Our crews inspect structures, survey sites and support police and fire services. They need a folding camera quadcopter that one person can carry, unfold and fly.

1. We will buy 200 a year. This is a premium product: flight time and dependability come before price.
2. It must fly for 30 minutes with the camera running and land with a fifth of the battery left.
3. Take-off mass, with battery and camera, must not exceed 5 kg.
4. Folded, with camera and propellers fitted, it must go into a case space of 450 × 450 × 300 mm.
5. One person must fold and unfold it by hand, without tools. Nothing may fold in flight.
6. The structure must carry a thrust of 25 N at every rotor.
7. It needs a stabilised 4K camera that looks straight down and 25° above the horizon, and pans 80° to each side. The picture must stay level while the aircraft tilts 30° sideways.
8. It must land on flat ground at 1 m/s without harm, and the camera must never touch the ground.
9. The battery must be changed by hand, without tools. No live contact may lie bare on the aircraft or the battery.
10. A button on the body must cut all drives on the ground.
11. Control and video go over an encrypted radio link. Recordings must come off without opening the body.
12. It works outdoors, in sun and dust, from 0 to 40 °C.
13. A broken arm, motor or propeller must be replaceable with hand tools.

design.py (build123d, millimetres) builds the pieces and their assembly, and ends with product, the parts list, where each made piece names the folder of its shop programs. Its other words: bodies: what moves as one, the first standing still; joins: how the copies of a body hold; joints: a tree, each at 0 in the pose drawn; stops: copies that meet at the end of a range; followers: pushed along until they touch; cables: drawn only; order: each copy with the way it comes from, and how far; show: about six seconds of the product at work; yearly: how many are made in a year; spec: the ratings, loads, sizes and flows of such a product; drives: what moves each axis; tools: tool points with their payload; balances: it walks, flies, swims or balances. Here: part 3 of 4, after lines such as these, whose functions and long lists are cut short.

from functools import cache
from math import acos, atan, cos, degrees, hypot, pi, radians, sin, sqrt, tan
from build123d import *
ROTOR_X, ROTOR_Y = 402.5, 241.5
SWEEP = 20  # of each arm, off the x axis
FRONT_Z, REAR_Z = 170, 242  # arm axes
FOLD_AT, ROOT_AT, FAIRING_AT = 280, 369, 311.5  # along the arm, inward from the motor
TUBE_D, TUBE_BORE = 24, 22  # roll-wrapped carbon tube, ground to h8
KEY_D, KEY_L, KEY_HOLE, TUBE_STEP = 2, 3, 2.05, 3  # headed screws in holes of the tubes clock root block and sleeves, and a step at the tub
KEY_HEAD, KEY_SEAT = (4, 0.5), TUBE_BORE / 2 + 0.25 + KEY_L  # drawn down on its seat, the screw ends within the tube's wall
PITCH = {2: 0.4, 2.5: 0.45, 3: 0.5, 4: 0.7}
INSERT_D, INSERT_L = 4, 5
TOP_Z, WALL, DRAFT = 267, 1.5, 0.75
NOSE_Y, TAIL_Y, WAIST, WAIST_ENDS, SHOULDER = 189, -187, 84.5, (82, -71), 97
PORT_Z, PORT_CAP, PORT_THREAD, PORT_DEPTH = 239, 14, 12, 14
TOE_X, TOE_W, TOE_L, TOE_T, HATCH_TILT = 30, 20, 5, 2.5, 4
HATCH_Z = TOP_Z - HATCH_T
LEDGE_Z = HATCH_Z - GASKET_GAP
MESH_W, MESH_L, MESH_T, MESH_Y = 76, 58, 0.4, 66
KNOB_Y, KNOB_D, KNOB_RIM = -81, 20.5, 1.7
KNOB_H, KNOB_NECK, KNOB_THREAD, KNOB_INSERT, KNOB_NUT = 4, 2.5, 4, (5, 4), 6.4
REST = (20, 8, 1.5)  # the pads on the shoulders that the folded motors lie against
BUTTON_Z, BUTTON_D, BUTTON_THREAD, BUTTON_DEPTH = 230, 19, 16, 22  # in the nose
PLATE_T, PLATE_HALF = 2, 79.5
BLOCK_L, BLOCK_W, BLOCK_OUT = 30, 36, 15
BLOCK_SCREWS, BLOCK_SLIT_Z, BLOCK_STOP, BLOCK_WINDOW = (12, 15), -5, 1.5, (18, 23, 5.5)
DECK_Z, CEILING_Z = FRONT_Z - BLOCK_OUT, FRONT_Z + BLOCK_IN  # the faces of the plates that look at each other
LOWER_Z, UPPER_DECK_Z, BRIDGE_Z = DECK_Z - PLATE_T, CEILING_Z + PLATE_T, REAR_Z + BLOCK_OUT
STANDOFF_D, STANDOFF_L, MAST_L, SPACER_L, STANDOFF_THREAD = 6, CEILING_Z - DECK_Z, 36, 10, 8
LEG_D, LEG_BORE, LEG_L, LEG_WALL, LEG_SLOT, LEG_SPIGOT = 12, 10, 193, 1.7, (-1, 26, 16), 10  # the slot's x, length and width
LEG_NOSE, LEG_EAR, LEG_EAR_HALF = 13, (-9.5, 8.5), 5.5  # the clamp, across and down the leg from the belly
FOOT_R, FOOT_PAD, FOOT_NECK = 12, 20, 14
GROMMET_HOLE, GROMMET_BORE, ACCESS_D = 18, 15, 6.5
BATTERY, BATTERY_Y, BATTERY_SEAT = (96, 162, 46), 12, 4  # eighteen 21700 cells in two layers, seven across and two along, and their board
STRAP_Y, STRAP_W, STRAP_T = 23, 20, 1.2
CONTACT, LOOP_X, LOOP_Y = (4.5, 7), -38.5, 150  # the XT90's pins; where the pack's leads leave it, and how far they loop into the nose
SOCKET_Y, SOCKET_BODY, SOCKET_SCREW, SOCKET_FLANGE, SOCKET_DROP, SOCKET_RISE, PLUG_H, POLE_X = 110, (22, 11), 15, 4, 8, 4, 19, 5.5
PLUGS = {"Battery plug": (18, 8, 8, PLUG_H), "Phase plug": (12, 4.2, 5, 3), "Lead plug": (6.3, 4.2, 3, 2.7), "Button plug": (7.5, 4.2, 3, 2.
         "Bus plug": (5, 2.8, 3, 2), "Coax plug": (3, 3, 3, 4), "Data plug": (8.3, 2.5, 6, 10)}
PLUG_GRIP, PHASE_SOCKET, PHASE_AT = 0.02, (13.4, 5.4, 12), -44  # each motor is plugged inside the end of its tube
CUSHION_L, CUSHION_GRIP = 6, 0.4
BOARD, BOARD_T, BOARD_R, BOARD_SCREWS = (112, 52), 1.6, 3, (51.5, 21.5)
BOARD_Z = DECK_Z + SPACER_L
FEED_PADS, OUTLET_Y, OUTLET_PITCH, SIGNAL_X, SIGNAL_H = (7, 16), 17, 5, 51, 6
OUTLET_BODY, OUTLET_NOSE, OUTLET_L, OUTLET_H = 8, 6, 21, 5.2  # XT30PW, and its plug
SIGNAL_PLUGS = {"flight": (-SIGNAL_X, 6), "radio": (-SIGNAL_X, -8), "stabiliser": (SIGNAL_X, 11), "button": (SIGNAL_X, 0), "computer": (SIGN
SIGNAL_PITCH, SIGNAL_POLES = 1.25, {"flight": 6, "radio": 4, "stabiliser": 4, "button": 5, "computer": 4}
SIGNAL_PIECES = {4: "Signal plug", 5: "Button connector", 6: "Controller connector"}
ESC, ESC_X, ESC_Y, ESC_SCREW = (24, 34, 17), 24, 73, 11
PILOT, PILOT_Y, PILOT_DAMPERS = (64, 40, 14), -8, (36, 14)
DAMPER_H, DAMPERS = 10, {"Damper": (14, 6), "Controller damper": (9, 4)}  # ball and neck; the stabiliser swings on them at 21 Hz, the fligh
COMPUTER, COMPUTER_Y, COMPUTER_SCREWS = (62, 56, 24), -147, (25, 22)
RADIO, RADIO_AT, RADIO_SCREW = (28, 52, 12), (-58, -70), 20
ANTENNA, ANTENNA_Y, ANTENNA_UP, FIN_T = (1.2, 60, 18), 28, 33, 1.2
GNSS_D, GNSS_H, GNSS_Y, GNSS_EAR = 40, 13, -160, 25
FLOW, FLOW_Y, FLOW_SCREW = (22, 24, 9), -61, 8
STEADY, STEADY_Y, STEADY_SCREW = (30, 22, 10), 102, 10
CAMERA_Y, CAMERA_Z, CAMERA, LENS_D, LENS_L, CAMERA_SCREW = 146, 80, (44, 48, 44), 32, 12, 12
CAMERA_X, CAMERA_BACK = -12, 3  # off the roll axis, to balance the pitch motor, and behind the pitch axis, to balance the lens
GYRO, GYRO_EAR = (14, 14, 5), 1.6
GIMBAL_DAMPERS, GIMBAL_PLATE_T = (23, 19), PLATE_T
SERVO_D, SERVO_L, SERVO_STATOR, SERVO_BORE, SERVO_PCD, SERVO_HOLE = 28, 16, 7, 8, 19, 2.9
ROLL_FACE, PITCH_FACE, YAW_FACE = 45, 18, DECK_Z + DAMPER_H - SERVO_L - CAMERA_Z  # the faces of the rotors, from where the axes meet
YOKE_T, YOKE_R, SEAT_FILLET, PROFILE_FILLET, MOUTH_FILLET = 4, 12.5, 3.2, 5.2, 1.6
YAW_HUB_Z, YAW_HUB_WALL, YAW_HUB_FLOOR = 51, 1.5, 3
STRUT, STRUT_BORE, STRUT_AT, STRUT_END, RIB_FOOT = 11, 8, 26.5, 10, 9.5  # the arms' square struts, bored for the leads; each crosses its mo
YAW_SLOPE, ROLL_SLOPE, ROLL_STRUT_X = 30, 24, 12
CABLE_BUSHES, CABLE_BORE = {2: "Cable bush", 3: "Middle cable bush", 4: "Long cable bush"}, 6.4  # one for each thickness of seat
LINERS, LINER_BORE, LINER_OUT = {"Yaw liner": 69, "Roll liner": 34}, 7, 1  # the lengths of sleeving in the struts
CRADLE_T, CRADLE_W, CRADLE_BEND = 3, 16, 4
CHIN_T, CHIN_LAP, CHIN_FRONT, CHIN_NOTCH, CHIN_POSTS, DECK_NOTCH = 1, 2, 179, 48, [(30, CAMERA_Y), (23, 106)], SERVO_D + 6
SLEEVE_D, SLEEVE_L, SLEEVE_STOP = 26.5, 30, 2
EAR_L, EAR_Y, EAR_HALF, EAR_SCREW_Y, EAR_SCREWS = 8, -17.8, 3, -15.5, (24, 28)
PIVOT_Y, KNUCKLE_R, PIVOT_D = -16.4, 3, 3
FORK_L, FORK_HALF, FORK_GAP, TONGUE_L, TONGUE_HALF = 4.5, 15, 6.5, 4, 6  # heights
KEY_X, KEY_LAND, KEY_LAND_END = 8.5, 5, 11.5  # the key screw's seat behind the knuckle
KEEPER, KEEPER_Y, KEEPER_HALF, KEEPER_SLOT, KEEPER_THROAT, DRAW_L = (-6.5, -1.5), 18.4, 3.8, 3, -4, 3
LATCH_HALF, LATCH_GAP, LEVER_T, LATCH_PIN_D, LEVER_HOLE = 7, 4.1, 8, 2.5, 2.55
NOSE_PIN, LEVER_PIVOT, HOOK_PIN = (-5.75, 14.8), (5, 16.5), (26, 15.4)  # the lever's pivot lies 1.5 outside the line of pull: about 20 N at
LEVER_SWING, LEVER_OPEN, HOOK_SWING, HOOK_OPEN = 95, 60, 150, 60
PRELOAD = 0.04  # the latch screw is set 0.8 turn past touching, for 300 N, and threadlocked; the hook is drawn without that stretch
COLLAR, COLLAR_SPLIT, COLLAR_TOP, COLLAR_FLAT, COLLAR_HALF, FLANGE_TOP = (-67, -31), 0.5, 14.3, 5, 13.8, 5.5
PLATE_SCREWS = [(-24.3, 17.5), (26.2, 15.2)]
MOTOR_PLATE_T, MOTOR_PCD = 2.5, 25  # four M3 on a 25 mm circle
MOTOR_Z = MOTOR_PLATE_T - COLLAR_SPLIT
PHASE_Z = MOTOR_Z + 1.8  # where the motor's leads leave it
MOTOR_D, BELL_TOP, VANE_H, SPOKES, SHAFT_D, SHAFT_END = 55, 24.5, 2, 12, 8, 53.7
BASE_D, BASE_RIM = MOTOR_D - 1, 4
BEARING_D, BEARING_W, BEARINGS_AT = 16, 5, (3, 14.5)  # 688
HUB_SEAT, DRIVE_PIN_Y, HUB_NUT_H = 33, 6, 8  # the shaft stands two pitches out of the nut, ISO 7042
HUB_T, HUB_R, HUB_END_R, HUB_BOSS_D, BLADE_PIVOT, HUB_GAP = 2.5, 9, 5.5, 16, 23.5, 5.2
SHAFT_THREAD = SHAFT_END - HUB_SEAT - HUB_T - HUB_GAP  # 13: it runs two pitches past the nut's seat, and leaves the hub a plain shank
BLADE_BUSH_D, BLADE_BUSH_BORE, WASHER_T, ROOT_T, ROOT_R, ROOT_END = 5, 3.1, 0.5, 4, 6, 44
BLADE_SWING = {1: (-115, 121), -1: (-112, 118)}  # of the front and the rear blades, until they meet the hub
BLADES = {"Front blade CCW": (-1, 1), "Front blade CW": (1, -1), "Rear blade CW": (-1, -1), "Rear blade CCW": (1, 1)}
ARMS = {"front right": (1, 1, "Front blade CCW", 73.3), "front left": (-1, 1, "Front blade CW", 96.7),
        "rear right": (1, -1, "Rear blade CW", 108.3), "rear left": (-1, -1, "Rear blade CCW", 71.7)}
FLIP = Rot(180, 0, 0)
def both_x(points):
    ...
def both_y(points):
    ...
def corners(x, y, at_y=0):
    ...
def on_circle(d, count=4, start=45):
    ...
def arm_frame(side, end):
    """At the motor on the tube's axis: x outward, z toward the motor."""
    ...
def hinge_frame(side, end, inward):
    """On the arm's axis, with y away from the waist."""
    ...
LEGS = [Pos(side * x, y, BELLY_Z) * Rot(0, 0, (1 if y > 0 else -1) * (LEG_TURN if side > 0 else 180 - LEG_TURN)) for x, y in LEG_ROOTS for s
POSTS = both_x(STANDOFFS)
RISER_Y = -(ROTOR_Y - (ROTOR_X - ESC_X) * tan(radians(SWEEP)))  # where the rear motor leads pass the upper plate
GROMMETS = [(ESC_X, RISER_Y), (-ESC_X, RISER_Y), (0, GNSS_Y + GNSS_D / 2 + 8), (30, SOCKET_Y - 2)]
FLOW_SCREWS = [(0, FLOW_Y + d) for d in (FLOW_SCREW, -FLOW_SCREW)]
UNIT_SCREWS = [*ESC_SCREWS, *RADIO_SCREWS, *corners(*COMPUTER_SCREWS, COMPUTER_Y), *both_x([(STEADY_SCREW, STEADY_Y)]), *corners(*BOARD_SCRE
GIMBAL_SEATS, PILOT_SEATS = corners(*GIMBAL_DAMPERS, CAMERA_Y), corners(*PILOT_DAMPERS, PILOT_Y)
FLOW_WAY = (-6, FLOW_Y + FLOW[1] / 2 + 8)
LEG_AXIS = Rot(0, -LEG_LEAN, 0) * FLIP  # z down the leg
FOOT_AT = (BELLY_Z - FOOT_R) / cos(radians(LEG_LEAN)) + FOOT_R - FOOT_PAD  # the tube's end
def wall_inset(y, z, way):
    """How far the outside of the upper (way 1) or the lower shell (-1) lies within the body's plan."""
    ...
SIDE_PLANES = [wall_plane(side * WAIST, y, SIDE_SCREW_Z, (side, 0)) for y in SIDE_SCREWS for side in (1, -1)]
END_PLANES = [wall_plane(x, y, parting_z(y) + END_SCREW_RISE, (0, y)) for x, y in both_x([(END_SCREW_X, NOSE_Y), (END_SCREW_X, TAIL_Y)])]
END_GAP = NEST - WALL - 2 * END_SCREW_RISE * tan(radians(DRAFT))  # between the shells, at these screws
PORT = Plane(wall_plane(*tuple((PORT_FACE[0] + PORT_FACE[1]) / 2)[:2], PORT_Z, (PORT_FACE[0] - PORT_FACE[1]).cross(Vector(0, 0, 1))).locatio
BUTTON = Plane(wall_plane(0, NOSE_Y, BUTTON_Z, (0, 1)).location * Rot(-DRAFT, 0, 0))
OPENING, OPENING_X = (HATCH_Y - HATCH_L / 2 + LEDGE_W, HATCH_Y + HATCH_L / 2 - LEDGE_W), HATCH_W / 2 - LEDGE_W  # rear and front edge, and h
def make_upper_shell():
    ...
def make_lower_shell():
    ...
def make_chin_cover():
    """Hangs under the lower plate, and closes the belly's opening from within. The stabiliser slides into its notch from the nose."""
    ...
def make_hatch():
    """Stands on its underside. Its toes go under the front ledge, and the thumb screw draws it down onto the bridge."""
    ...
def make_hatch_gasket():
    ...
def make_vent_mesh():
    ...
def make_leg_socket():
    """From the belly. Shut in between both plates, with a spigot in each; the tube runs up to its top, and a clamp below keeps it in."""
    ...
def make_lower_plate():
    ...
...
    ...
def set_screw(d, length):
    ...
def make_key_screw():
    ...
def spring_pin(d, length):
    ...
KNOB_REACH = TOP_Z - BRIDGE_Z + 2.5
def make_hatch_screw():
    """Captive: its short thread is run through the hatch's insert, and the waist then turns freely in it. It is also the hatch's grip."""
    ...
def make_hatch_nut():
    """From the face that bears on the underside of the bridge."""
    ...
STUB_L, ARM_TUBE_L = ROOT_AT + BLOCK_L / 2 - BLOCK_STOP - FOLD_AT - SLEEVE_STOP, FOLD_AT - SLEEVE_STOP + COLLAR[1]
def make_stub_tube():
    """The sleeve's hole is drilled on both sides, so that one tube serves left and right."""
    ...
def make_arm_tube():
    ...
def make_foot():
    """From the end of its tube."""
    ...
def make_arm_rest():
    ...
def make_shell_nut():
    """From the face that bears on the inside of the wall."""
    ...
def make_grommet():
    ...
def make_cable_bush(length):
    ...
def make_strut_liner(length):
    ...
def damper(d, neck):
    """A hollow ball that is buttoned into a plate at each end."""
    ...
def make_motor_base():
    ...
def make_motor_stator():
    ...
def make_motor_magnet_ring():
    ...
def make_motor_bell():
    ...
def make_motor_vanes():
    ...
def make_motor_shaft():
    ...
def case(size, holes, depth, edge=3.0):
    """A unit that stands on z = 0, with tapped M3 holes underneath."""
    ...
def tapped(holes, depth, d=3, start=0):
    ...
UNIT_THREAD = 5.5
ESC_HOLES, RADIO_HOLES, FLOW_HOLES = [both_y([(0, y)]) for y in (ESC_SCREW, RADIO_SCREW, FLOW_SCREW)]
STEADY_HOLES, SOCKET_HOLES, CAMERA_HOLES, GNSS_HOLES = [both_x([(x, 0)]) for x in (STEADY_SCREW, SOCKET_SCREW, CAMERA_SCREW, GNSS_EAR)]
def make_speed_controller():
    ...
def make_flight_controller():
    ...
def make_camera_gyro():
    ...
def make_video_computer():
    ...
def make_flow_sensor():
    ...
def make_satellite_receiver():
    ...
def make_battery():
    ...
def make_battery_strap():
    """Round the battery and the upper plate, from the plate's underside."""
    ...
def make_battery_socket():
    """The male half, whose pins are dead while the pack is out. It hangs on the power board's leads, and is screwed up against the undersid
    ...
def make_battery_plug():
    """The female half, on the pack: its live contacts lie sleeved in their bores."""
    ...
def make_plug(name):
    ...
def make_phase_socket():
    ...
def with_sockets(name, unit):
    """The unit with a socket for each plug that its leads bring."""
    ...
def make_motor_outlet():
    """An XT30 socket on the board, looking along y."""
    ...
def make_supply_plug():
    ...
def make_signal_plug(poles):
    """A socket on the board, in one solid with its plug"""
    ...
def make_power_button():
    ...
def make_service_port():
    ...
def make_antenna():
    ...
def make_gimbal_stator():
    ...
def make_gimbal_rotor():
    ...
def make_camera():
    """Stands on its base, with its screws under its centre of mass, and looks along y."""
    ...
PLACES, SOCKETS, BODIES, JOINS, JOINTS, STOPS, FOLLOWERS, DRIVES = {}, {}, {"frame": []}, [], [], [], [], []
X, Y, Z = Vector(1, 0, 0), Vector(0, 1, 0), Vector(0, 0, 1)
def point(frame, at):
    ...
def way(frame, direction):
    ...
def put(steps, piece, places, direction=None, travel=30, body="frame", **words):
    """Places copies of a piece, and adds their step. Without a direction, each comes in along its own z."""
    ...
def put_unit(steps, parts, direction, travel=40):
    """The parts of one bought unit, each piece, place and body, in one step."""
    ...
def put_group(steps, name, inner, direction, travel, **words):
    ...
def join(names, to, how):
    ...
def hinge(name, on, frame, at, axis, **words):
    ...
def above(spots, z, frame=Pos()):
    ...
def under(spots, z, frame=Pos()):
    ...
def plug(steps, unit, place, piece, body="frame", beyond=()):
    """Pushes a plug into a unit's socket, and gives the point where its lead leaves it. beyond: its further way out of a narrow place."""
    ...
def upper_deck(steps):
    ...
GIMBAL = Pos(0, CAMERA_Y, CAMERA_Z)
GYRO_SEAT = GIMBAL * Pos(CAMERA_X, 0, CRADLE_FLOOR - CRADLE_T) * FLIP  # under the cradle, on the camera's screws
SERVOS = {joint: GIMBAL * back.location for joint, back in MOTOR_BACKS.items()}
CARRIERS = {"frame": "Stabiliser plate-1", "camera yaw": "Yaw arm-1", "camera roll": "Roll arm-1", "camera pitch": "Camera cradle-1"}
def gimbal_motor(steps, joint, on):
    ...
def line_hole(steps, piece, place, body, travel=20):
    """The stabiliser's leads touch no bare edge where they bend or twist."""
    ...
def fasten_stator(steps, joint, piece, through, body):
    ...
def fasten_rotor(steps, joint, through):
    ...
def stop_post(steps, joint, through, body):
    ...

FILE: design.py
def lower_deck(steps):
    put(steps, "Lower plate", [Pos(0, 0, LOWER_Z)])
    put(steps, "Speed controller", [Pos(x, y, DECK_Z) * Rot(0, 0, 0 if y > 0 else 180) for x, y in corners(ESC_X, ESC_Y)])
    put(steps, "Video computer", [Pos(0, COMPUTER_Y, DECK_Z)])
    put(steps, "Radio", [Pos(*RADIO_AT, DECK_Z)])
    put(steps, "Stabiliser controller", [Pos(0, STEADY_Y, DECK_Z)])
    put(steps, "Board spacer", above(corners(*BOARD_SCREWS), DECK_Z))
    put(steps, "Screw M3x6", under(UNIT_SCREWS, LOWER_Z))
    put(steps, "Flow sensor", [Pos(0, FLOW_Y, LOWER_Z) * FLIP])
    put(steps, "Screw M3x6", above(FLOW_SCREWS, DECK_Z))
    board = []
    name = put(board, "Power board", [Pos(0, 0, BOARD_Z)])[0]
    seats = [Pos(x, y, BOARD_Z + BOARD_T) * Rot(0, 0, 0 if y > 0 else 180) for x, y in corners(ESC_X, OUTLET_Y)]
    outlets = put(board, "Motor outlet", seats)
    join(outlets, name, "solder")
    for poles, piece in SIGNAL_PIECES.items():
        join(put(board, piece, above([at for use, at in SIGNAL_PLUGS.items() if SIGNAL_POLES[use] == poles], BOARD_Z + BOARD_T)), name, "solder")
    put_group(steps, "power board", board, Z, 30)
    put(steps, "Screw M3x6", above(corners(*BOARD_SCREWS), BOARD_Z + BOARD_T))
    for outlet, seat in zip(outlets, seats):
        join(put(steps, "Supply plug", [seat], way(seat, Y), OUTLET_NOSE + 2), outlet, "press")  # held by its sprung contacts
    join(put(steps, "Damper", above(GIMBAL_SEATS, DECK_Z), travel=10), "Lower plate-1", "snap")
    put(steps, "Board spacer", under(both_x(CHIN_POSTS), LOWER_Z))
    put(steps, "Screw M3x6", above(both_x(CHIN_POSTS), DECK_Z))
    put(steps, "Leg socket", LEGS, travel=40)


def close_frame(steps, deck):
    put_group(steps, "lower deck", deck, -Z, 60)
    put(steps, "Screw M3x8", under(POSTS, LOWER_Z))
    put(steps, "Battery socket", [Pos(0, SOCKET_Y, CEILING_Z)], path=[[0, 0, -PLATE_T - SOCKET_RISE - 1], [0, 90, 0]])
    put(steps, "Screw M3x6", above(SOCKET_HOLES, UPPER_DECK_Z, Pos(0, SOCKET_Y)))
    top = []
    bridge = put(top, "Bridge", [Pos(0, 0, BRIDGE_Z)])[0]
    join(put(top, "Hatch nut", [Pos(0, KNOB_Y, BRIDGE_Z)], -Z, 10), bridge, "press")
    put_group(steps, "bridge", top, Z, 30)
    join([bridge], "Bulkhead-1", "glue")
    for side, end, *_ in ARMS.values():
        for piece, y in (("Screw M3x8", -BLOCK_SCREWS[1]), ("Screw M3x20", BLOCK_SCREWS[1])):
            put(steps, piece, under(both_x([(BLOCK_SCREWS[0], y)]), -BLOCK_OUT - PLATE_T, arm_frame(side, end) * Pos(-ROOT_AT, 0, 0)))


def upper_shell(steps):
    upper = []
    shell = put(upper, "Upper shell", [Pos()])[0]
    for piece, panel_nut, plane, depth in (("Service port", "Port nut", PORT, PORT_DEPTH), ("Power button", "Button nut", BUTTON, BUTTON_DEPTH)):
        put(upper, piece, [plane.location], travel=depth + 5)
        put(upper, panel_nut, [plane.offset(-WALL).location * FLIP * Rot(0, 0, 30)], travel=depth)
    join(put(upper, "Hatch gasket", [Pos(0, 0, LEDGE_Z)]), shell, "glue")
    put_group(steps, "upper shell", upper, Z, 110)
    put(steps, "Screw M3x6", [plane.location for plane in SIDE_PLANES])


def lower_shell(steps):
    """It carries no flight load and no wire: four screws and the legs' clamps free it, and it drops over the stabiliser."""
    lower = []
    shell = put(lower, "Lower shell", [Pos()])[0]
    for plane in END_PLANES:
        join(put(lower, "Shell nut", [plane.offset(-2 * WALL - END_GAP).location], -plane.z_dir, 10), shell, "press")
    put_group(steps, "lower shell", lower, -Z, 210)
    put(steps, "Screw M3x6", [plane.location for plane in END_PLANES])
    for k, leg in enumerate(LEGS, 1):
        axis = leg * LEG_AXIS
        strut = put(steps, "Leg tube", [axis * Pos(0, 0, FOOT_AT - LEG_L)], travel=90)[0]
        join([strut], f"Leg socket-{k}", "clamp")
        join(put(steps, "Foot", [axis * Pos(0, 0, FOOT_AT)]), strut, "glue")
        ear = axis * Plane.XZ.location
        put(steps, "Screw M3x16", above([LEG_EAR], LEG_EAR_HALF, ear), travel=20)
        put(steps, "Locknut", under([LEG_EAR], -LEG_EAR_HALF, ear), travel=10)

def hatch(steps):
    lid = []
    name = put(lid, "Hatch", [Pos(0, 0, HATCH_Z)])[0]
    join(put(lid, "Vent mesh", [Pos(0, MESH_Y, HATCH_Z - MESH_T)], -Z), name, "glue")
    join(put(lid, "Hatch insert", [Pos(0, KNOB_Y, TOP_Z)], travel=10), name, "press")  # knurled, and set in hot
    steps += [{"group": "hatch", "steps": lid},
              {"put": ["@hatch"], "turn": {"at": [0, OPENING[1], LEDGE_Z - WALL], "axis": [-1, 0, 0], "angle": HATCH_TILT}, "path": [[0, -TOE_L - 2, 0], [0, 0, 40]]}]
    put(steps, "Hatch screw", [Pos(0, KNOB_Y, TOP_Z)], travel=20)


def build_stabiliser(steps):
    """On the bench, from the yaw motor outward."""
    pitch, roll, yaw = [], [], []
    put(steps, "Stabiliser plate", [Pos(0, CAMERA_Y, DECK_Z + DAMPER_H)])
    gimbal_motor(steps, "camera yaw", "frame")
    fasten_stator(steps, "camera yaw", "Screw M2.5x6", GIMBAL_PLATE_T, "frame")
    stop_post(steps, "camera yaw", GIMBAL_PLATE_T, "frame")
    put(yaw, "Yaw arm", [GIMBAL], body="camera yaw")
    line_hole(yaw, "Yaw liner", GIMBAL * YAW_BORE[0].offset(-LINER_OUT).location * FLIP, "camera yaw", 80)
    stop_post(yaw, "camera roll", YOKE_T, "camera yaw")
    put_group(steps, "yaw arm", yaw, -Z, 40)
    fasten_rotor(steps, "camera yaw", YAW_HUB_FLOOR)
    gimbal_motor(roll, "camera roll", "camera yaw")
    put(roll, "Roll arm", [GIMBAL], Y, body="camera roll")
    line_hole(roll, "Roll liner", GIMBAL * ROLL_BORE[0].offset(-LINER_OUT).location * FLIP, "camera roll", 50)
    fasten_rotor(roll, "camera roll", YOKE_T)
    stop_post(roll, "camera pitch", YOKE_T, "camera roll")
    gimbal_motor(pitch, "camera pitch", "camera roll")
    put(pitch, "Camera cradle", [GIMBAL], -X, body="camera pitch")
    fasten_rotor(pitch, "camera pitch", CRADLE_T)
    put(pitch, "Camera", [GIMBAL * Pos(CAMERA_X, 0, CRADLE_FLOOR)], Z, 50, body="camera pitch")
    put(pitch, "Camera gyro", [GYRO_SEAT], body="camera pitch")
    put(pitch, "Screw M3x10", above(CAMERA_HOLES, GYRO_EAR, GYRO_SEAT), body="camera pitch")
    put_group(roll, "camera", pitch, -X, 60)
    fasten_stator(roll, "camera pitch", "Screw M2.5x8", YOKE_T, "camera roll")
    put_group(steps, "roll arm", roll, Y, 120)
    fasten_stator(steps, "camera roll", "Screw M2.5x8", YOKE_T, "camera yaw")


def fit_stabiliser(steps, unit):
    """As one wired unit, it slides in from the nose and is buttoned down on its dampers."""
    put(steps, "Chin cover", [Pos(0, 0, LOWER_Z - SPACER_L - CHIN_T)], -Z)
    put(steps, "Screw M3x6", under(both_x(CHIN_POSTS), LOWER_Z - SPACER_L - CHIN_T))
    steps += [{"group": "stabiliser", "steps": unit}, {"put": ["@stabiliser"], "path": [[0, 0, 3.5], [0, 130, 0]]}]
    join([f"Damper-{k + 1}" for k in range(len(GIMBAL_SEATS))], CARRIERS["frame"], "snap")


def arm_rest(side, end):
    """The fold's angle at which the motor's base lies on its pad, and the pad's place: on the lower shell for a front arm, on the upper for a rear one."""
    pivot, z = (hinge_frame(1, end, FOLD_AT) * Pos(0, PIVOT_Y, 0)).position, (arm_frame(1, end) * Pos(0, 0, MOTOR_Z + BASE_RIM / 2)).position.Z
    wall, reach = SHOULDER - wall_inset(-end * ROTOR_Y, z, -end), hypot(FOLD_AT, PIVOT_Y)
    past = acos((wall + REST[2] + BASE_D / 2 - pivot.X) / reach)
    seat = Plane((side * wall, pivot.Y - end * reach * sin(past), z), x_dir=(0, side, 0), z_dir=(side * cos(radians(DRAFT)), 0, -end * sin(radians(DRAFT))))
    return round(SWEEP + degrees(atan(-PIVOT_Y / FOLD_AT) + past), 2), seat.location


def fold_and_latch(steps, arm):
    side, end, *_ = ARMS[arm]
    frame, fold, lever, hook, parts = hinge_frame(side, end, FOLD_AT), f"{arm} fold", f"{arm} lever", f"{arm} hook", []
    pivot, tongue, number, (folded, seat) = frame * Pos(0, PIVOT_Y, 0), [], list(ARMS).index(arm) + 1, arm_rest(side, end)
    rest = put(steps, "Arm rest", [seat], travel=10)[0]
    inner = put(parts, "Inner sleeve", [frame])[0]
    put(parts, "Latch screw", [frame * Pos(NOSE_PIN[0] + LATCH_PIN_D / 2 + DRAW_L - PRELOAD, NOSE_PIN[1], 0) * Rot(0, 90, 0)], travel=10)
    outer = put(tongue, "Outer sleeve", [frame], body=fold)[0]
    bushes = put(tongue, "Fold bush", [pivot * Pos(0, 0, TONGUE_HALF), pivot * FLIP * Pos(0, 0, TONGUE_HALF)], travel=12, body=fold)
    join(bushes, outer, "glue")
    put_group(parts, f"{arm} tongue", tongue, way(frame, X), 30)
    pin = put(parts, "Fold pin", [pivot * Pos(0, 0, -FORK_HALF)], travel=25)[0]
    link = put(parts, "Latch lever", [frame], way(frame, Y), body=lever)[0]
    link_pin = put(parts, "Latch pin", [frame * Pos(*LEVER_PIVOT, -LATCH_HALF)], travel=25, body=fold)[0]
    claw = put(parts, "Latch hook", [frame], way(frame, Y), body=hook)[0]
    claw_pin = put(parts, "Latch pin", [frame * Pos(*HOOK_PIN, -LATCH_HALF)], travel=25, body=hook)[0]
    nose = put(parts, "Nose pin", [frame * Pos(*NOSE_PIN, -LATCH_HALF)], travel=25, body=hook)[0]
    put_group(steps, fold, parts, way(frame, X), 50)
    strut = put(steps, "Arm tube", [arm_frame(side, end) * Pos(SLEEVE_STOP - FOLD_AT, 0, 0)], way(frame, X), 50, body=fold)[0]
    for along, body in ((-1, "frame"), (1, fold)):
        put(steps, "Key screw", [frame * Pos(along * KEY_X, -KEY_SEAT, 0) * Rot(90, 0, 0)], travel=10, body=body)
        for x in EAR_SCREWS:
            put(steps, "Screw M2x6", [frame * Pos(along * x, EAR_SCREW_Y, EAR_HALF)], body=body)
    JOINS.extend([[pin, inner, "press"], [link_pin, outer, "press"], [claw_pin, claw, "press"], [nose, claw, "glue"],
                  [f"Stub tube-{number}", inner, "clamp"], [strut, outer, "clamp"], [rest, "Lower shell-1" if end > 0 else "Upper shell-1", "glue"]])
    # The lever is lifted over centre first, which backs the hook's pin out from under the lip; then the hook swings off. All three pivots are spring pins, and stay where they are put
    hinge(fold, "frame", frame, (0, PIVOT_Y, 0), -Z, range=[0, folded], holds_by=[pin, bushes[0]], after={**STOWED, lever: LEVER_OPEN, hook: HOOK_OPEN})
    hinge(lever, fold, frame, LEVER_PIVOT, Z, range=[0, LEVER_SWING], holds_by=[link_pin, link])
    hinge(hook, lever, frame, HOOK_PIN, -Z, range=[0, HOOK_SWING], holds_by=[claw_pin, link])
    FOLLOWERS.append({"joint": hook, "between": [claw, inner], "pushed": True})  # as the lever rises, the hook's nose slides along the barrel
    for joint, at, pair in ((fold, 0, [outer, inner]), (fold, folded, [f"Motor base-{number}", rest]), (lever, 0, [link, outer]), (lever, LEVER_SWING, [link, outer])):
        STOPS.append({"joint": joint, "at": at, "between": pair})
    return strut


def rotor(steps, arm, strut):
    side, end, blade_name, angle = ARMS[arm]
    frame, fold, spin = arm_frame(side, end), f"{arm} fold", f"{arm} rotor"
    turn = BLADES[blade_name][1]
    motor = frame * Pos(0, 0, MOTOR_Z)
    bell = Pos(motor.position) * Rot(0, 0, angle) * (Rot(0, 0, 0) if end > 0 else FLIP)
    out, pod, nest, prop = way(frame, Z), [], [], []
    mount = put(pod, "Motor mount", [frame * FLIP], out, body=fold)[0]
    put(pod, "Motor plate", [frame * Pos(0, 0, -COLLAR_SPLIT)], body=fold)
    put(pod, "Screw M2.5x6", above(both_y(PLATE_SCREWS), MOTOR_Z, frame), body=fold)
    parts = put_unit(pod, [("Motor base", motor, fold), ("Motor stator", motor, fold), ("Motor magnet ring", bell, spin), ("Motor bell", bell, spin), ("Motor vanes", bell, spin),
                           ("Motor shaft", bell, spin), *[(piece, motor * Pos(0, 0, z), body) for z in BEARINGS_AT for piece, body in (("Bearing outer ring", fold), ("Bearing inner ring", spin))]], out)
    put(pod, "Screw M3x8", under(on_circle(MOTOR_PCD), -COLLAR_SPLIT, frame), body=fold)
    mouth = Plane(point(frame, (PHASE_AT, 0, PHASE_Z)), x_dir=way(frame, Y), z_dir=way(frame, X)).location
    socket = put(nest, "Phase socket", [mouth], body=fold)[0]
    cushion = put(nest, "Socket cushion", [mouth * Pos(0, -PHASE_Z, -(PHASE_SOCKET[2] + CUSHION_L) / 2)], body=fold)[0]
    put_group(steps, f"{arm} socket", nest, way(frame, X), 40)
    join([socket, strut], cushion, "press")
    plug(steps, socket, mouth, "Phase plug", fold)
    put_group(steps, f"{arm} motor", pod, way(frame, X), 50)
    cap = put(steps, "Mount cap", [frame], body=fold)[0]
    put(steps, "Screw M2.5x10", above(COLLAR_HOLES, FLANGE_TOP, frame), body=fold)
    JOINS.extend([[strut, mount, "clamp"], [strut, cap, "clamp"]])
    hinge(spin, fold, Pos(motor.position), (0, 0, 0), Z * turn)
    DRIVES.append({"joint": spin, "by": parts[1:3], "rated": 0.4, "peak": 0.6, "speed": 39000, "brake": False})
    hub, floor, pivots = bell * Pos(0, 0, HUB_SEAT), HUB_T + WASHER_T, both_x([(BLADE_PIVOT, 0)])
    put(prop, "Hub", [hub], body=spin)
    put(prop, "Blade bush", above(pivots, HUB_T, hub), body=spin)
    put(prop, "Blade washer", above(pivots, HUB_T, hub), body=spin)
    for k, at in enumerate(above(pivots, floor + ROOT_T / 2, hub)):
        name = f"{arm} blade {k + 1}"
        copy = put(prop, blade_name, [Pos(at.position) * Rot(0, 0, angle + 180 * k)], out, body=name)[0]
        spring = put(prop, "Wave spring", [at * Pos(0, 0, ROOT_T / 2)], body=spin)[0]
        limits = [turn * swing for swing in BLADE_SWING[end]]
        hinge(name, spin, Pos(at.position), (0, 0, 0), Z, range=sorted(limits), holds_by=[spring, copy])
    put(prop, "Hub plate", [hub * Pos(0, 0, HUB_T + HUB_GAP)], body=spin)
    put(prop, "Screw M3x16", above(pivots, 2 * HUB_T + HUB_GAP, hub), body=spin)
    put(prop, "Locknut", under(pivots, 0, hub), body=spin)
    put_group(steps, f"{arm} propeller", prop, out, 30)
    put(steps, "Propeller nut", [hub * Pos(0, 0, 2 * HUB_T + HUB_GAP)], body=spin)


def battery(steps):
    pack = put(steps, "Battery", [Pos(0, BATTERY_Y, UPPER_DECK_Z + BATTERY_SEAT)], travel=70)[0]
    join(put(steps, "Battery strap", [Pos(0, STRAP_Y, CEILING_Z)], in_place="threaded"), pack, "tie")  # closed by hook and loop
    join(put(steps, "Battery plug", [Pos(0, SOCKET_Y, UPPER_DECK_Z + SOCKET_RISE)], travel=60), "Battery socket-1", "press")  # held by its sprung contacts


# For packing, each hub stands aslant to its arm, and both blades point inward and a little away from the body, which the motor then meets first.
HUB_ASLANT, BLADES_STOWED, STOWED = 60, (80, 110), {}  # the swing of the blade next to the body, and of the other
for arm, (side, end, blade_name, angle) in ARMS.items():
    inward, hand = 180 + end * (SWEEP if side > 0 else 180 - SWEEP), side * end
    swing = (inward + hand * HUB_ASLANT - angle + 90) % 180 - 90
    near = 1 if cos(radians(inward - angle - swing)) > 0 else 2
    STOWED |= {f"{arm} rotor": round(swing * BLADES[blade_name][1], 1), f"{arm} blade {near}": -hand * BLADES_STOWED[0], f"{arm} blade {3 - near}": hand * BLADES_STOWED[1]}


# ---- Cables ----
def lead(d, colour, *route):
    """A cable through corners, each x, y, z in the product, rounded to 3.4 diameters. A name among them is the body that carries what follows."""
    body, marks = "frame", []
    for item in route:
        if isinstance(item, str):
            body = item
        else:
            marks.append((body, Vector(*item)))
    runs = [(b[1] - a[1]).normalized() for a, b in zip(marks, marks[1:])]
    through = [(*marks[0], runs[0])]
    for (body, corner), before, after in zip(marks[1:], runs, runs[1:]):
        reach = 3.4 * d * tan(radians(before.get_angle(after) / 2))
        through += [(body, corner - before * reach, before), (body, corner + after * reach, after)] if reach > 0.6 else [(body, corner, before)]
    through.append((*marks[-1], runs[-1]))
    return {"d": d, "finish": f"{colour} rubber", "through": [[body, [round(v, 2) for v in at], [round(v, 4) for v in run]] for body, at, run in through]}


def plugged(steps, unit, at, out, piece="Lead plug", body="frame", beyond=()):
    return plug(steps, unit, Plane(at, x_dir=X if abs(out.Z) == 1 else out.cross(Z), z_dir=out).location, piece, body, beyond)


def phase_leads(steps, arm):
    """From the speed controller to the socket in the end of the tube, and the motor's own short leads to its plug."""
    side, end, *_ = ARMS[arm]
    frame, fold, body, leads = arm_frame(side, end), hinge_frame(side, end, FOLD_AT), f"{arm} fold", []
    corner_y, level, controller = -end * RISER_Y, DECK_Z + ESC[2] - 3.5, f"Speed controller-{list(ARMS).index(arm) + 1}"
    start = plugged(steps, controller, (side * ESC_X, end * (ESC_Y + ESC[1] / 2), level), Y * end, "Phase plug")[1]
    for k, colour in ((-1, "red"), (0, "black"), (1, "yellow")):
        x = side * (ESC_X + 3.3 * k)
        if end > 0:
            root = [(x, start, level), (x, corner_y - 2.3 * k, level), point(fold, (-100, -3.3 * k, 0)), point(fold, (-76, -2.3 * k, 2.3 * k * side))]
        else:
            root = [(x, start, level), (x, corner_y, level), (x, corner_y, REAR_Z - 3.3 * k), point(frame, (-FOLD_AT - 76, 0, 3.3 * k))]
        # the leads hug the knuckle, and wave in both tubes: 25 mm of slack, of which the fold takes 20, or drawing the socket out of the tube 22
        across = [point(fold, (u, y, 0)) for u, y in ((-50, 9), (-20, -7), (20, -7), *[(44 + 24 * n, 9 * (-1) ** n) for n in range(6)])]
        across = [Vector(*p) + Vector(*way(frame, Z)) * 3.3 * k for p in across]
        tip = [point(frame, (-92, 2.3 * k, 2.3 * k)), *[point(frame, (PHASE_AT - PHASE_SOCKET[2] - u, 3.3 * k, PHASE_Z)) for u in (12, 0)]]
        leads.append(lead(3, colour, *root, *across[:2], body, *across[2:], *tip))
        leads.append(lead(3, colour, body, *[point(frame, (u, 3.3 * k, PHASE_Z)) for u in (PHASE_AT + PLUGS["Phase plug"][3], 0.5 - MOTOR_D / 2)]))
    return leads


def supply_leads():
    top, outlet = BOARD_Z + BOARD_T, BOARD_Z + BOARD_T + OUTLET_H / 2
    tail, socket, turn = UPPER_DECK_Z + SOCKET_RISE + PLUG_H, CEILING_Z - SOCKET_DROP, top + 15.3
    start, leads = OUTLET_Y + OUTLET_L, []
    for side, colour in ((-1, "red"), (1, "black")):
        # the pack's leads lie in a loop of 120 mm and more, so that the plug can be drawn and laid out of the hatch's opening
        leaves, bight = LOOP_X - side * OUTLET_PITCH / 2, LOOP_Y + side * OUTLET_PITCH / 2
        slack = [(leaves, BATTERY_Y + BATTERY[1] / 2), (leaves, bight), (side * POLE_X, bight), (side * POLE_X, SOCKET_Y)]
        leads.append(lead(4.4, colour, *[(x, y, tail + 17) for x, y in slack], (side * POLE_X, SOCKET_Y, tail)))
        leads.append(lead(4.4, colour, (side * POLE_X, SOCKET_Y, socket), (side * POLE_X, SOCKET_Y, turn), (side * FEED_PADS[0], FEED_PADS[1], turn), (side * FEED_PADS[0], FEED_PADS[1], top)))
        for x, end in corners(ESC_X, 1):  # in a loop, so that the plug can be drawn back
            loop = [(start, outlet), (start + 10.5, outlet), (start + 10.5, outlet + 21), (start + 31.5, outlet + 21), (start + 31.5, DECK_Z + ESC[2])]
            leads.append(lead(3, colour, *[(x - side * end * OUTLET_PITCH / 2, end * y, z) for y, z in loop]))
    return leads


def signal_leads(lower, frame, shell):
    """The steps at which they are plugged: on the open lower deck, through the windows of the closed frame, and through the hatch's opening."""
    board = {name: (x, y, BOARD_Z + BOARD_T + SIGNAL_H) for name, (x, y) in SIGNAL_PLUGS.items()}
    low, high, mast_y, mast_z = CEILING_Z - DAMPER_H - 10.5, CEILING_Z - DAMPER_H - 4.5, GROMMETS[2][1], UPPER_DECK_Z + MAST_L + 5

    def rise(name, z):
        return board[name], (*board[name][:2], z)

    def wall(steps, unit, middle, size, out, along, z, piece):
        """A plug in the wall that looks toward out."""
        x, y = (middle[0] + out.X * size[0] / 2, along) if out.X else (along, middle[1] + out.Y * size[1] / 2)
        return plugged(steps, unit, (x, y, z), out, piece)

    def pilot(out, along, z, piece="Lead plug"):
        return wall(frame, "Flight controller-1", (0, PILOT_Y), PILOT, out, along, z, piece)

    def computer(out, along, z, piece):
        return wall(lower, "Video computer-1", (0, COMPUTER_Y), COMPUTER, out, along, z, piece)

    def radio(x, y, z, piece, steps=lower):
        return (x, y, z), plugged(steps, "Radio-1", (x, y, DECK_Z + RADIO[2]), Z, piece)

    def steady(x, z):
        return (x, STEADY_Y - 6, z), plugged(lower, "Stabiliser controller-1", (x, STEADY_Y - 6, DECK_Z + STEADY[2]), Z)

    def aerial(fin, z):
        end = point(Pos(0, ANTENNA_Y, UPPER_DECK_Z) * fin, (ANTENNA[0] / 2 + 0.1, 0, -ANTENNA[2] / 2))
        x = 65 if end[0] > 0 else -65
        return end, (x, ANTENNA_Y, UPPER_DECK_Z + 4), (x, ANTENNA_Y, z)

    return [
        lead(2, "red", *rise("flight", 187), pilot(-X, board["flight"][1], 187, "Wide plug")),
        lead(2, "red", *rise("radio", 181), *radio(-54, -52, 181, "Lead plug")),
        lead(2, "red", *rise("stabiliser", 180), (33, 40, 180), (33, 84, 178), *steady(10.5, 176)),
        lead(2, "red", *rise("computer", 181), (42, -136, 163), computer(X, -136, 163, "Lead plug")),
        lead(2, "blue", *rise("button", 187), (33, 40, 187), (33, 90, 187), (10, 154, 187), (0, 154, BUTTON.offset(-BUTTON_DEPTH).origin.Z),
             plugged(shell, "Power button-1", BUTTON.offset(-BUTTON_DEPTH).origin, -BUTTON.z_dir, "Button plug", beyond=[[0, -45, 0], [0, 0, 60]])),
        *[lead(1.5, "white", (x, y, DECK_Z + ESC[2]), (x, y, low), pilot(Y if y > 0 else -Y, x, low)) for x, y in corners(ESC_X - 8, ESC_Y - 12)],
        lead(2, "grey", pilot(-Y, FLOW_WAY[0], high, "Wide plug"), (FLOW_WAY[0], -100, high), (0, mast_y, high), (0, mast_y, mast_z), (0, GNSS_Y + GNSS_D / 2, mast_z)),
        lead(2, "grey", pilot(-Y, 6, high, "Wide plug"), (6, -42, high), (8, -100, 167), computer(Y, 8, 167, "Wide plug")),
        lead(2, "grey", pilot(-X, -12, 187, "Wide plug"), (-65, -12, 187), *radio(-65, -52, 187, "Wide plug")),
        lead(1.5, "grey", pilot(-Y, FLOW_WAY[0], low), (*FLOW_WAY, low), (*FLOW_WAY, LOWER_Z - 5), (FLOW_WAY[0], FLOW_Y + FLOW[1] / 2, LOWER_Z - 5)),
        lead(1.5, "grey", pilot(Y, -16, high), (-16, 80, high), *steady(-10.5, 183)),
        lead(2, "green", computer(-X, -128, 161, "Wide plug"), (-52, -128, 161), wall(lower, "Radio-1", RADIO_AT, RADIO, -Y, -52, 161, "Wide plug")),
        lead(1.2, "black", *aerial(FINS[1], 199), *radio(-66, -62, 199, "Coax plug", frame)),
        lead(1.2, "black", *aerial(FINS[0], 201), (65, -37, 201), (-40, -37, 201), *radio(-56, -62, 201, "Coax plug", frame)),
        lead(2, "green", plugged(shell, "Service port-1", PORT.offset(-PORT_DEPTH).origin, -PORT.z_dir, "Data plug", beyond=[[-45, 0, 0], [0, 0, 60]]),
             PORT.offset(-PORT_DEPTH - 16).origin, (*GROMMETS[3], PORT_Z), (*GROMMETS[3], 197), (31, 45, 197), (46, 22, 197), (46, -104, 197), (54, -126, 172), computer(X, -126, 172, "Data plug")),
    ]


def gimbal_leads(bench, fitted):
    """Through the hollow shafts and the struts: a bus lead to each motor and to the gyro, and a coaxial one from the camera to the computer.
    Their lower ends are plugged on the bench, and their upper ends once the unit hangs on its dampers."""
    def at(x, y, z):
        return point(GIMBAL, (x, y, z))

    top, start, cross, groove = YAW_FACE + SERVO_L + 13, STEADY_Y + 6 - CAMERA_Y, YOKE_T + 2.5 - ROLL_FACE, PITCH_FACE - CRADLE_T - 2.7
    (back, drop), (side, behind) = strut_end(ROLL_BACK, YAW_SLOPE, beyond=5), strut_end(PITCH_BACK, ROLL_SLOPE, beyond=5)  # past the ends of the struts
    roof, gyro_z, socket, bow = CAMERA[2] / 2, CRADLE_FLOOR - CRADLE_T - GYRO[2] / 2, SERVO_STATOR - 2, SERVO_D / 2 + 9

    def controller(x, z=top):
        return plugged(fitted, "Stabiliser controller-1", (x, CAMERA_Y + start, DECK_Z + STEADY[2]), Z, "Bus plug", beyond=[[0, 0, 10], [0, 90, 0]]), at(x, start, z)

    def motor(joint, copy, body):
        return plug(bench, f"Gimbal stator-{copy}", SERVOS[joint] * Pos(0, -SERVO_D / 2, socket) * Rot(90, 0, 0), "Bus plug", body)

    def to_roll(x):
        return [at(x, 0, top), at(x, 0, YAW_FACE + SERVO_STATOR + 6), "camera yaw", at(x, 0, on_strut(ROLL_BACK, YAW_SLOPE, 0)[1]), at(x, -back, drop)]

    def to_pitch(x):
        knee = PITCH_BACK - (-cross - STRUT_AT) / tan(radians(ROLL_SLOPE))
        return [*to_roll(x), at(x, -back, x), at(0, -ROLL_BACK, x), "camera roll", at(0, cross, x), at(knee, cross, x), at(side, -behind, x)]

    def to_camera(x):
        return [*to_pitch(x), at(side, 0, x), at(PITCH_BACK, 0, x), "camera pitch", at(groove, 0, x)]

    return [
        lead(1.5, "black", *controller(10.5, top - 5), at(10.5, start + 10, top - 5), at(0, start + 14, YAW_FACE + SERVO_L - socket), motor("camera yaw", 1, "frame")),
        lead(1.5, "black", *controller(-10.5), *to_roll(-2.4), at(-bow, -back, 0), at(-bow, socket - ROLL_BACK, 0), motor("camera roll", 2, "camera yaw")),
        lead(1.5, "black", *controller(-3.5), *to_pitch(-0.9), at(side, 0, -bow), at(PITCH_BACK - socket, 0, -bow), motor("camera pitch", 3, "camera roll")),
        lead(1.5, "black", *controller(3.5), *to_camera(0.6), at(groove, 16, 0.6), at(groove, 16, gyro_z), at(CAMERA_X, 16, gyro_z),
             plugged(bench, "Camera gyro-1", at(CAMERA_X, GYRO[1] / 2, gyro_z), Y, "Bus plug", "camera pitch")),
        lead(1, "green", plugged(fitted, "Video computer-1", (0, COMPUTER_Y + COMPUTER[1] / 2, DECK_Z + 5), Y, "Coax plug", beyond=[[0, 8, 0], [0, 0, -60]]),
             (0, 69, DECK_Z + 5), (0, 86, CAMERA_Z + top), *to_camera(1.9), at(groove, 0, roof + 8), at(0, 0, roof + 8), plugged(bench, "Camera-1", at(0, 0, roof), Z, "Coax plug", "camera pitch")),
    ]


ORDER, DECK, BENCH, FRAME_PLUGS, SHELL_PLUGS = [], [], [], [], []
upper_deck(ORDER)
lower_deck(DECK)
build_stabiliser(BENCH)
CABLES = [*supply_leads(), *[each for arm in ARMS for each in phase_leads(DECK, arm)], *signal_leads(DECK, FRAME_PLUGS, SHELL_PLUGS), *gimbal_leads(BENCH, FRAME_PLUGS)]
close_frame(ORDER, DECK)
fit_stabiliser(ORDER, BENCH)
ORDER += FRAME_PLUGS
upper_shell(ORDER)
ORDER += SHELL_PLUGS
lower_shell(ORDER)
for arm in ARMS:
    rotor(ORDER, arm, fold_and_latch(ORDER, arm))
battery(ORDER)
hatch(ORDER)


def copies(name, piece):
    return [place * piece for place in PLACES[name]]


if __name__ == "__main__":
    assembly = Compound(children=[
        *copies("Upper shell", make_upper_shell()),  # Upper shell
        *copies("Lower shell", make_lower_shell()),  # Lower shell
        *copies("Chin cover", make_chin_cover()),  # Chin cover
        *copies("Hatch", make_hatch()),  # Hatch
        *copies("Hatch gasket", make_hatch_gasket()),  # Hatch gasket
        *copies("Vent mesh", make_vent_mesh()),  # Vent mesh
        *copies("Leg socket", make_leg_socket()),  # Leg socket
        *copies("Lower plate", make_lower_plate()),  # Lower plate
        *copies("Upper plate", make_upper_plate()),  # Upper plate
        *copies("Bridge", make_bridge()),  # Bridge
        *copies("Side web", make_side_web()),  # Side web
        *copies("Bulkhead", make_bulkhead()),  # Bulkhead
        *copies("Root block", make_root_block()),  # Root block
        *copies("Standoff", make_standoff()),  # Standoff
        *copies("Receiver mast", make_receiver_mast()),  # Receiver mast
        *copies("Board spacer", make_board_spacer()),  # Board spacer
        *copies("Battery tray", make_battery_tray()),  # Battery tray
        *copies("Power board", make_power_board()),  # Power board
        *copies("Inner sleeve", make_inner_sleeve()),  # Inner sleeve
        *copies("Outer sleeve", make_outer_sleeve()),  # Outer sleeve
        *copies("Fold bush", make_fold_bush()),  # Fold bush
        *copies("Latch lever", make_latch_lever()),  # Latch lever
        *copies("Latch hook", make_latch_hook()),  # Latch hook
        *copies("Motor mount", make_motor_mount()),  # Motor mount
        *copies("Mount cap", make_mount_cap()),  # Mount cap
        *copies("Motor plate", make_motor_plate()),  # Motor plate
        *copies("Socket cushion", make_socket_cushion()),  # Socket cushion
        *copies("Hub", make_hub()),  # Hub
        *copies("Hub plate", make_hub_plate()),  # Hub plate
        *copies("Blade bush", make_blade_bush()),  # Blade bush
        *copies("Front blade CCW", make_front_blade_ccw()),  # Front blade CCW
        *copies("Front blade CW", make_front_blade_cw()),  # Front blade CW
        *copies("Rear blade CW", make_rear_blade_cw()),  # Rear blade CW
        *copies("Rear blade CCW", make_rear_blade_ccw()),  # Rear blade CCW
        *copies("Stabiliser plate", make_stabiliser_plate()),  # Stabiliser plate
        *copies("Yaw arm", make_yaw_arm()),  # Yaw arm
        *copies("Roll arm", make_roll_arm()),  # Roll arm
        *copies("Camera cradle", make_camera_cradle()),  # Camera cradle
        *copies("Stop post", make_stop_post()),  # Stop post
        *copies("Motor base", make_motor_base()),  # Motor base
        *copies("Motor stator", make_motor_stator()),  # Motor stator
        *copies("Motor magnet ring", make_motor_magnet_ring()),  # Motor magnet ring
        *copies("Motor bell", make_motor_bell()),  # Motor bell
        *copies("Motor vanes", make_motor_vanes()),  # Motor vanes
        *copies("Motor shaft", make_motor_shaft()),  # Motor shaft
        *copies("Gimbal stator", with_sockets("Gimbal stator", make_gimbal_stator())),  # Gimbal stator
        *copies("Gimbal rotor", make_gimbal_rotor()),  # Gimbal rotor

        *copies("Camera", with_sockets("Camera", make_camera())),  # Camera
        *copies("Camera gyro", with_sockets("Camera gyro", make_camera_gyro())),  # Camera gyro
        *copies("Speed controller", with_sockets("Speed controller", make_speed_controller())),  # Speed controller
        *copies("Video computer", with_sockets("Video computer", make_video_computer())),  # Video computer
        *copies("Antenna", make_antenna()),  # Antenna
        *copies("Satellite receiver", make_satellite_receiver()),  # Satellite receiver
        *copies("Flow sensor", make_flow_sensor()),  # Flow sensor
        *copies("Battery", make_battery()),  # Battery
        *copies("Battery strap", make_battery_strap()),  # Battery strap
        *copies("Battery socket", make_battery_socket()),  # Battery socket
        *copies("Battery plug", make_battery_plug()),  # Battery plug
        *copies("Motor outlet", make_motor_outlet()),  # Motor outlet
        *copies("Supply plug", make_supply_plug()),  # Supply plug
        *copies("Signal plug", make_signal_plug(4)),  # Signal plug
        *copies("Button connector", make_signal_plug(5)),  # Button connector
        *copies("Controller connector", make_signal_plug(6)),  # Controller connector
        *copies("Power button", with_sockets("Power button", make_power_button())),  # Power button
        *copies("Service port", with_sockets("Service port", make_service_port())),  # Service port
        *copies("Damper", damper(*DAMPERS["Damper"])),  # Damper
        *copies("Controller damper", damper(*DAMPERS["Controller damper"])),  # Controller damper
        *copies("Grommet", make_grommet()),  # Grommet
        *copies("Cable bush", make_cable_bush(GIMBAL_PLATE_T)),  # Cable bush
        *copies("Middle cable bush", make_cable_bush(CRADLE_T)),  # Middle cable bush
        *copies("Long cable bush", make_cable_bush(YOKE_T)),  # Long cable bush
        *copies("Yaw liner", make_strut_liner(LINERS["Yaw liner"])),  # Yaw liner
        *copies("Roll liner", make_strut_liner(LINERS["Roll liner"])),  # Roll liner
        *copies("Lead plug", make_plug("Lead plug")),  # Lead plug
        *copies("Button plug", make_plug("Button plug")),  # Button plug
        *copies("Wide plug", make_plug("Wide plug")),  # Wide plug
        *copies("Bus plug", make_plug("Bus plug")),  # Bus plug
        *copies("Coax plug", make_plug("Coax plug")),  # Coax plug
        *copies("Data plug", make_plug("Data plug")),  # Data plug
        *copies("Phase plug", make_plug("Phase plug")),  # Phase plug
        *copies("Phase socket", with_sockets("Phase socket", make_phase_socket())),  # Phase socket
        *copies("Foot", make_foot()),  # Foot
        *copies("Arm rest", make_arm_rest()),  # Arm rest
        *copies("Shell nut", make_shell_nut()),  # Shell nut
        *copies("Hatch screw", make_hatch_screw()),  # Hatch screw
        *copies("Hatch nut", make_hatch_nut()),  # Hatch nut
        *copies("Hatch insert", ring(KNOB_INSERT[0], KNOB_THREAD, -KNOB_INSERT[1])),  # Hatch insert
        *copies("Latch screw", set_screw(2.5, DRAW_L)),  # Latch screw
        *copies("Key screw", make_key_screw()),  # Key screw
        *copies("Flight controller", with_sockets("Flight controller", make_flight_controller())),  # Flight controller
        *copies("Radio", with_sockets("Radio", case(RADIO, RADIO_HOLES, UNIT_THREAD))),  # Radio
        *copies("Stabiliser controller", with_sockets("Stabiliser controller", case(STEADY, STEADY_HOLES, UNIT_THREAD))),  # Stabiliser controller
        *copies("Stub tube", make_stub_tube()),  # Stub tube
        *copies("Arm tube", make_arm_tube()),  # Arm tube
        *copies("Leg tube", ring(LEG_D, LEG_BORE, LEG_L)),  # Leg tube
        *copies("Bearing outer ring", ring(BEARING_D, 10.7, BEARING_W)),  # Bearing outer ring
        *copies("Bearing inner ring", ring(10.6, SHAFT_D, BEARING_W)),  # Bearing inner ring
        *copies("Blade washer", ring(10, 5.3, WASHER_T)),  # Blade washer
        *copies("Wave spring", ring(10, 5.3, HUB_GAP - ROOT_T - WASHER_T)),  # Wave spring
        *copies("Fold pin", spring_pin(PIVOT_D, 2 * FORK_HALF)),  # Fold pin
        *copies("Latch pin", spring_pin(LATCH_PIN_D, 2 * LATCH_HALF)),  # Latch pin
        *copies("Nose pin", dowel(LATCH_PIN_D, 2 * LATCH_HALF)),  # Nose pin
        *copies("Insert", ring(INSERT_D, 3, -INSERT_L)),  # Insert
        *copies("Locknut", nut(3, 5.5, 2.4, 1.6)),  # Locknut
        *copies("Propeller nut", nut(SHAFT_D, 13, HUB_NUT_H)),  # Propeller nut
        *copies("Button nut", nut(BUTTON_THREAD, 19, 3)),  # Button nut
        *copies("Port nut", nut(PORT_THREAD, 14, 3)),  # Port nut
        *copies("Screw M2x6", socket_screw(2, 6)),  # Screw M2x6
        *copies("Screw M2.5x10", socket_screw(2.5, 10)),  # Screw M2.5x10
        *copies("Screw M2.5x6", socket_screw(2.5, 6, button=True)),  # Screw M2.5x6
        *copies("Screw M2.5x8", socket_screw(2.5, 8, button=True)),  # Screw M2.5x8
        *copies("Screw M3x6", socket_screw(3, 6, button=True)),  # Screw M3x6
        *copies("Screw M3x8", socket_screw(3, 8, button=True)),  # Screw M3x8
        *copies("Screw M3x10", socket_screw(3, 10, button=True)),  # Screw M3x10
        *copies("Screw M3x16", socket_screw(3, 16, button=True)),  # Screw M3x16
        *copies("Screw M3x20", socket_screw(3, 20, button=True)),  # Screw M3x20
    ])


def made(name, material, finish, **words):
    return {name: {"folder": name.lower().replace(" ", "_"), "material": material, "finish": finish, **words}}


MOTOR, SERVO = "outrunner motor 5008, 340 rpm/V, 22.2 V, 25 A, with 688ZZ bearings", "hollow-shaft gimbal motor 2208, 12 V, 0.1 N m, with bearings, encoder and CAN driver"
CARBON, ANODISED, BLADE_GREY = "#3a3a3c plastic", "#242426 anodised aluminium", "#7c7c7c plastic"
ALU, HARD_ALU, LAMINATE = "aluminium 6061-T6", "aluminium 7075-T6", "phenolic laminate"
ROTORS = [f"{arm} rotor" for arm in ARMS]

product = {
    "name": "Folding camera quadcopter",
    "yearly": 200,
    "pieces": {
        **made("Upper shell", "ASA", "#b9b9b9 plastic"), **made("Lower shell", "ASA", "#b9b9b9 plastic"), **made("Hatch", "PA12", "#4f4f4f paint"),
        **made("Hatch gasket", "foam", "black foam"), **made("Socket cushion", "foam", "black foam"), **made("Vent mesh", "fabric", "#444444 fabric"),
        **made("Leg socket", "PA12", "#4f4f4f plastic"), **made("Battery tray", "PA12", "#4f4f4f plastic"),
        **made("Lower plate", LAMINATE, CARBON), **made("Upper plate", LAMINATE, CARBON), **made("Bridge", LAMINATE, CARBON),
        **made("Side web", LAMINATE, CARBON), **made("Bulkhead", LAMINATE, CARBON), **made("Motor plate", LAMINATE, CARBON),
        **made("Root block", ALU, ANODISED), **made("Standoff", ALU, "red anodised aluminium"), **made("Receiver mast", ALU, "red anodised aluminium"),
        **made("Board spacer", ALU, "red anodised aluminium"), **made("Power board", "FR4", "green plastic"),
        **made("Inner sleeve", ALU, ANODISED), **made("Outer sleeve", ALU, ANODISED), **made("Latch lever", ALU, ANODISED), **made("Latch hook", HARD_ALU, ANODISED),
        **made("Motor mount", ALU, ANODISED), **made("Mount cap", ALU, ANODISED), **made("Hub", HARD_ALU, ANODISED), **made("Hub plate", HARD_ALU, ANODISED),
        **made("Blade bush", "stainless steel 303", "stainless steel"), **made("Fold bush", "phosphor bronze", "bronze"),
        # The blades are weighed, and paired within 0.02 g; each propeller is balanced on its hub
        **{key: value for name in BLADES for key, value in made(name, "PA6-GF30", BLADE_GREY).items()},
        **made("Stabiliser plate", ALU, ANODISED), **made("Yaw arm", ALU, ANODISED), **made("Roll arm", ALU, ANODISED), **made("Stop post", ALU, ANODISED),
        **made("Camera cradle", "aluminium 5052-H32", ANODISED), **made("Chin cover", "ASA", "#b9b9b9 plastic"),
        "Stub tube": {"bought": f"carbon fibre tube {TUBE_D} h8 x {TUBE_BORE} x {STUB_L}, ground, cut and drilled", "finish": CARBON, "grams": 11},
        "Arm tube": {"bought": f"carbon fibre tube {TUBE_D} h8 x {TUBE_BORE} x {ARM_TUBE_L + TUBE_STEP}, ground, cut and drilled", "finish": CARBON, "grams": 28},
        "Leg tube": {"bought": f"carbon fibre tube {LEG_D} x {LEG_BORE} x {LEG_L}", "finish": CARBON, "grams": 10.4},
        "Motor base": {"bought": MOTOR, "finish": ANODISED, "grams": 21, "threads": tapped(on_circle(MOTOR_PCD), 6)},
        "Motor stator": {"bought": MOTOR, "finish": "#b4b4b4 paint", "grams": 56},
        "Motor magnet ring": {"bought": MOTOR, "finish": "#606060 paint", "grams": 28},
        "Motor bell": {"bought": MOTOR, "finish": "#c0504c paint", "grams": 11},
        "Motor vanes": {"bought": MOTOR, "finish": "black plastic", "grams": 1},
        "Motor shaft": {"bought": MOTOR, "finish": "stainless steel", "grams": 15,
                        "threads": [{"male": True, "d": SHAFT_D, "pitch": 1.25, "from": [0, 0, SHAFT_END], "to": [0, 0, SHAFT_END - SHAFT_THREAD]}]},
        "Bearing outer ring": {"bought": MOTOR, "finish": "steel", "grams": 2.6},
        "Bearing inner ring": {"bought": MOTOR, "finish": "steel", "grams": 1.4},
        "Gimbal stator": {"bought": SERVO, "finish": ANODISED, "grams": 17, "threads": tapped(on_circle(SERVO_PCD), UNIT_THREAD, 2.5)},
        "Gimbal rotor": {"bought": SERVO, "finish": ANODISED, "grams": 15, "threads": tapped(on_circle(SERVO_PCD), -UNIT_THREAD, 2.5, SERVO_L)},
        "Camera": {"bought": "4K camera module 3840 x 2160, GMSL2 with power over coax, 12 V 4 W", "finish": "#303030 plastic", "grams": 90, "threads": tapped(CAMERA_HOLES, UNIT_THREAD + 1)},
        "Camera gyro": {"bought": "gimbal IMU with CAN, 12 V 0.02 A", "finish": "black plastic", "grams": 2},
        "Stabiliser controller": {"bought": "three-axis gimbal controller with CAN, 12 V 1.5 A", "finish": "black plastic", "grams": 12, "threads": tapped(STEADY_HOLES, UNIT_THREAD)},
        "Speed controller": {"bought": "brushless speed controller 40 A, 6S", "finish": "aluminium", "grams": 25, "threads": tapped(ESC_HOLES, UNIT_THREAD)},
        "Flight controller": {"bought": "flight controller with IMU and barometer, 5 V 0.5 A", "finish": "orange plastic", "grams": 36},
        "Video computer": {"bought": "video computer with fan, GMSL2 input, 256 GB storage and USB 3, 12 V 10 W", "finish": "aluminium", "grams": 55, "threads": tapped(corners(*COMPUTER_SCREWS), UNIT_THREAD)},
        "Radio": {"bought": "encrypted 2.4 GHz data and video radio, 12 V 5 W", "finish": "blue anodised aluminium", "grams": 24, "threads": tapped(RADIO_HOLES, UNIT_THREAD)},
        "Antenna": {"bought": "self-adhesive 2.4 GHz antenna", "finish": "black plastic", "grams": 2},
        "Satellite receiver": {"bought": "GNSS receiver with compass, 5 V 0.15 A", "finish": "black plastic", "grams": 22},
        "Flow sensor": {"bought": "optical flow and range sensor, 5 V 0.1 A", "finish": "black plastic", "grams": 6, "threads": tapped(FLOW_HOLES, UNIT_THREAD)},
        "Battery": {"bought": "lithium-ion battery pack 6S 22.2 V 15 Ah, 18 cells 21700 of 45 A, 120 A, with protection board and thermistor", "finish": "blue plastic", "grams": 1300},
        "Battery strap": {"bought": "hook-and-loop strap 20 x 400", "material": "fabric", "finish": "black fabric", "grams": 6},
        "Battery socket": {"bought": "XT90E-M male panel inlet with shrouded pins, 90 A", "finish": "yellow plastic", "grams": 11, "threads": tapped(SOCKET_HOLES, -SOCKET_FLANGE)},
        "Battery plug": {"bought": "XT90-S female anti-spark cable connector with sleeved contacts, 90 A", "finish": "yellow plastic", "grams": 7},
        "Motor outlet": {"bought": "XT30PW socket, 30 A", "finish": "yellow plastic", "grams": 1.2},
        "Supply plug": {"bought": "XT30 plug, 30 A", "finish": "yellow plastic", "grams": 0.8},
        **{name: {"bought": f"JST GH {poles}-pin connector pair", "finish": "white plastic", "grams": round(0.075 * poles, 2)} for poles, name in SIGNAL_PIECES.items()},
        "Power button": {"bought": "two-pole latching push button M16 IP67, 36 V 2 A", "finish": "black plastic", "grams": 9, "threads": [{"male": True, "d": BUTTON_THREAD, "pitch": 1, "from": [0, 0, 0], "to": [0, 0, -12]}]},
        "Button nut": {"bought": "panel nut M16x1", "finish": "nickel", "grams": 2, "threads": [{"male": False, "d": BUTTON_THREAD, "pitch": 1, "from": [0, 0, 0], "to": [0, 0, 3]}]},
        "Service port": {"bought": "USB-C panel socket M12x1 with dust cap", "finish": "black plastic", "grams": 3,
                         "threads": [{"male": True, "d": PORT_THREAD, "pitch": 1, "from": [0, 0, 0], "to": [0, 0, -PORT_DEPTH]}]},
        "Port nut": {"bought": "panel nut M12x1", "finish": "nickel", "grams": 1.4, "threads": [{"male": False, "d": PORT_THREAD, "pitch": 1, "from": [0, 0, 0], "to": [0, 0, 3]}]},
        "Damper": {"bought": "hollow silicone damping ball 14 x 10, 1.2 N a mm", "material": "silicone", "finish": "black rubber", "grams": 0.7},
        "Controller damper": {"bought": "hollow silicone damping ball 9 x 10, 0.22 N a mm", "material": "silicone", "finish": "blue rubber", "grams": 0.3},
        "Grommet": {"bought": f"rubber grommet {GROMMET_HOLE} x {GROMMET_BORE} x {PLATE_T}", "material": "rubber", "finish": "black rubber", "grams": 0.6},
        **{name: {"bought": f"rubber cable bush {SERVO_BORE} x {CABLE_BORE} x {length}", "material": "rubber", "finish": "black rubber", "grams": 0.1} for length, name in CABLE_BUSHES.items()},
        **{name: {"bought": f"silicone sleeving {STRUT_BORE} x {LINER_BORE} x {length}", "material": "silicone", "finish": "black rubber", "grams": round(0.014 * length, 1)}
           for name, length in LINERS.items()},
        "Lead plug": {"bought": "JST GH four-pole plug", "finish": "white plastic", "grams": 0.1},
        "Button plug": {"bought": "JST GH five-pole plug", "finish": "white plastic", "grams": 0.12},
        "Wide plug": {"bought": "JST GH six-pole plug", "finish": "white plastic", "grams": 0.15},
        "Bus plug": {"bought": "JST SH four-pole plug", "finish": "white plastic", "grams": 0.05},
        "Coax plug": {"bought": "MMCX plug", "finish": "gold", "grams": 0.3},
        "Data plug": {"bought": "USB-C plug", "finish": "black plastic", "grams": 1.5},
        "Phase plug": {"bought": "MR30 three-pole plug, 30 A", "finish": "yellow plastic", "grams": 1},
        "Phase socket": {"bought": "MR30 three-pole socket, 30 A", "finish": "yellow plastic", "grams": 1.2},
        "Foot": {"bought": f"microcellular polyurethane buffer foot {2 * FOOT_R} for {LEG_D} mm tube, 9 N a mm", "material": "foam", "finish": "black foam", "grams": 3.4},
        "Hatch screw": {"bought": "captive knurled thumb screw M4, aluminium", "finish": ANODISED, "grams": 4.2,
                        "threads": [{"male": True, "d": KNOB_THREAD, "pitch": PITCH[KNOB_THREAD], "from": [0, 0, -KNOB_REACH], "to": [0, 0, KNOB_THREAD - KNOB_REACH]}]},
        "Hatch insert": {"bought": f"INSERT M{KNOB_THREAD}x{KNOB_INSERT[1]}"},
        "Hatch nut": {"bought": "knurled broaching nut M4 for laminates", "finish": "stainless steel", "grams": 1, "threads": tapped([(0, 0)], 3.5, KNOB_THREAD, -2)},
        "Shell nut": {"bought": "knurled broaching nut M3 for plastics", "finish": "stainless steel", "grams": 0.3, "threads": tapped([(0, 0)], 3.2, start=-1.5)},
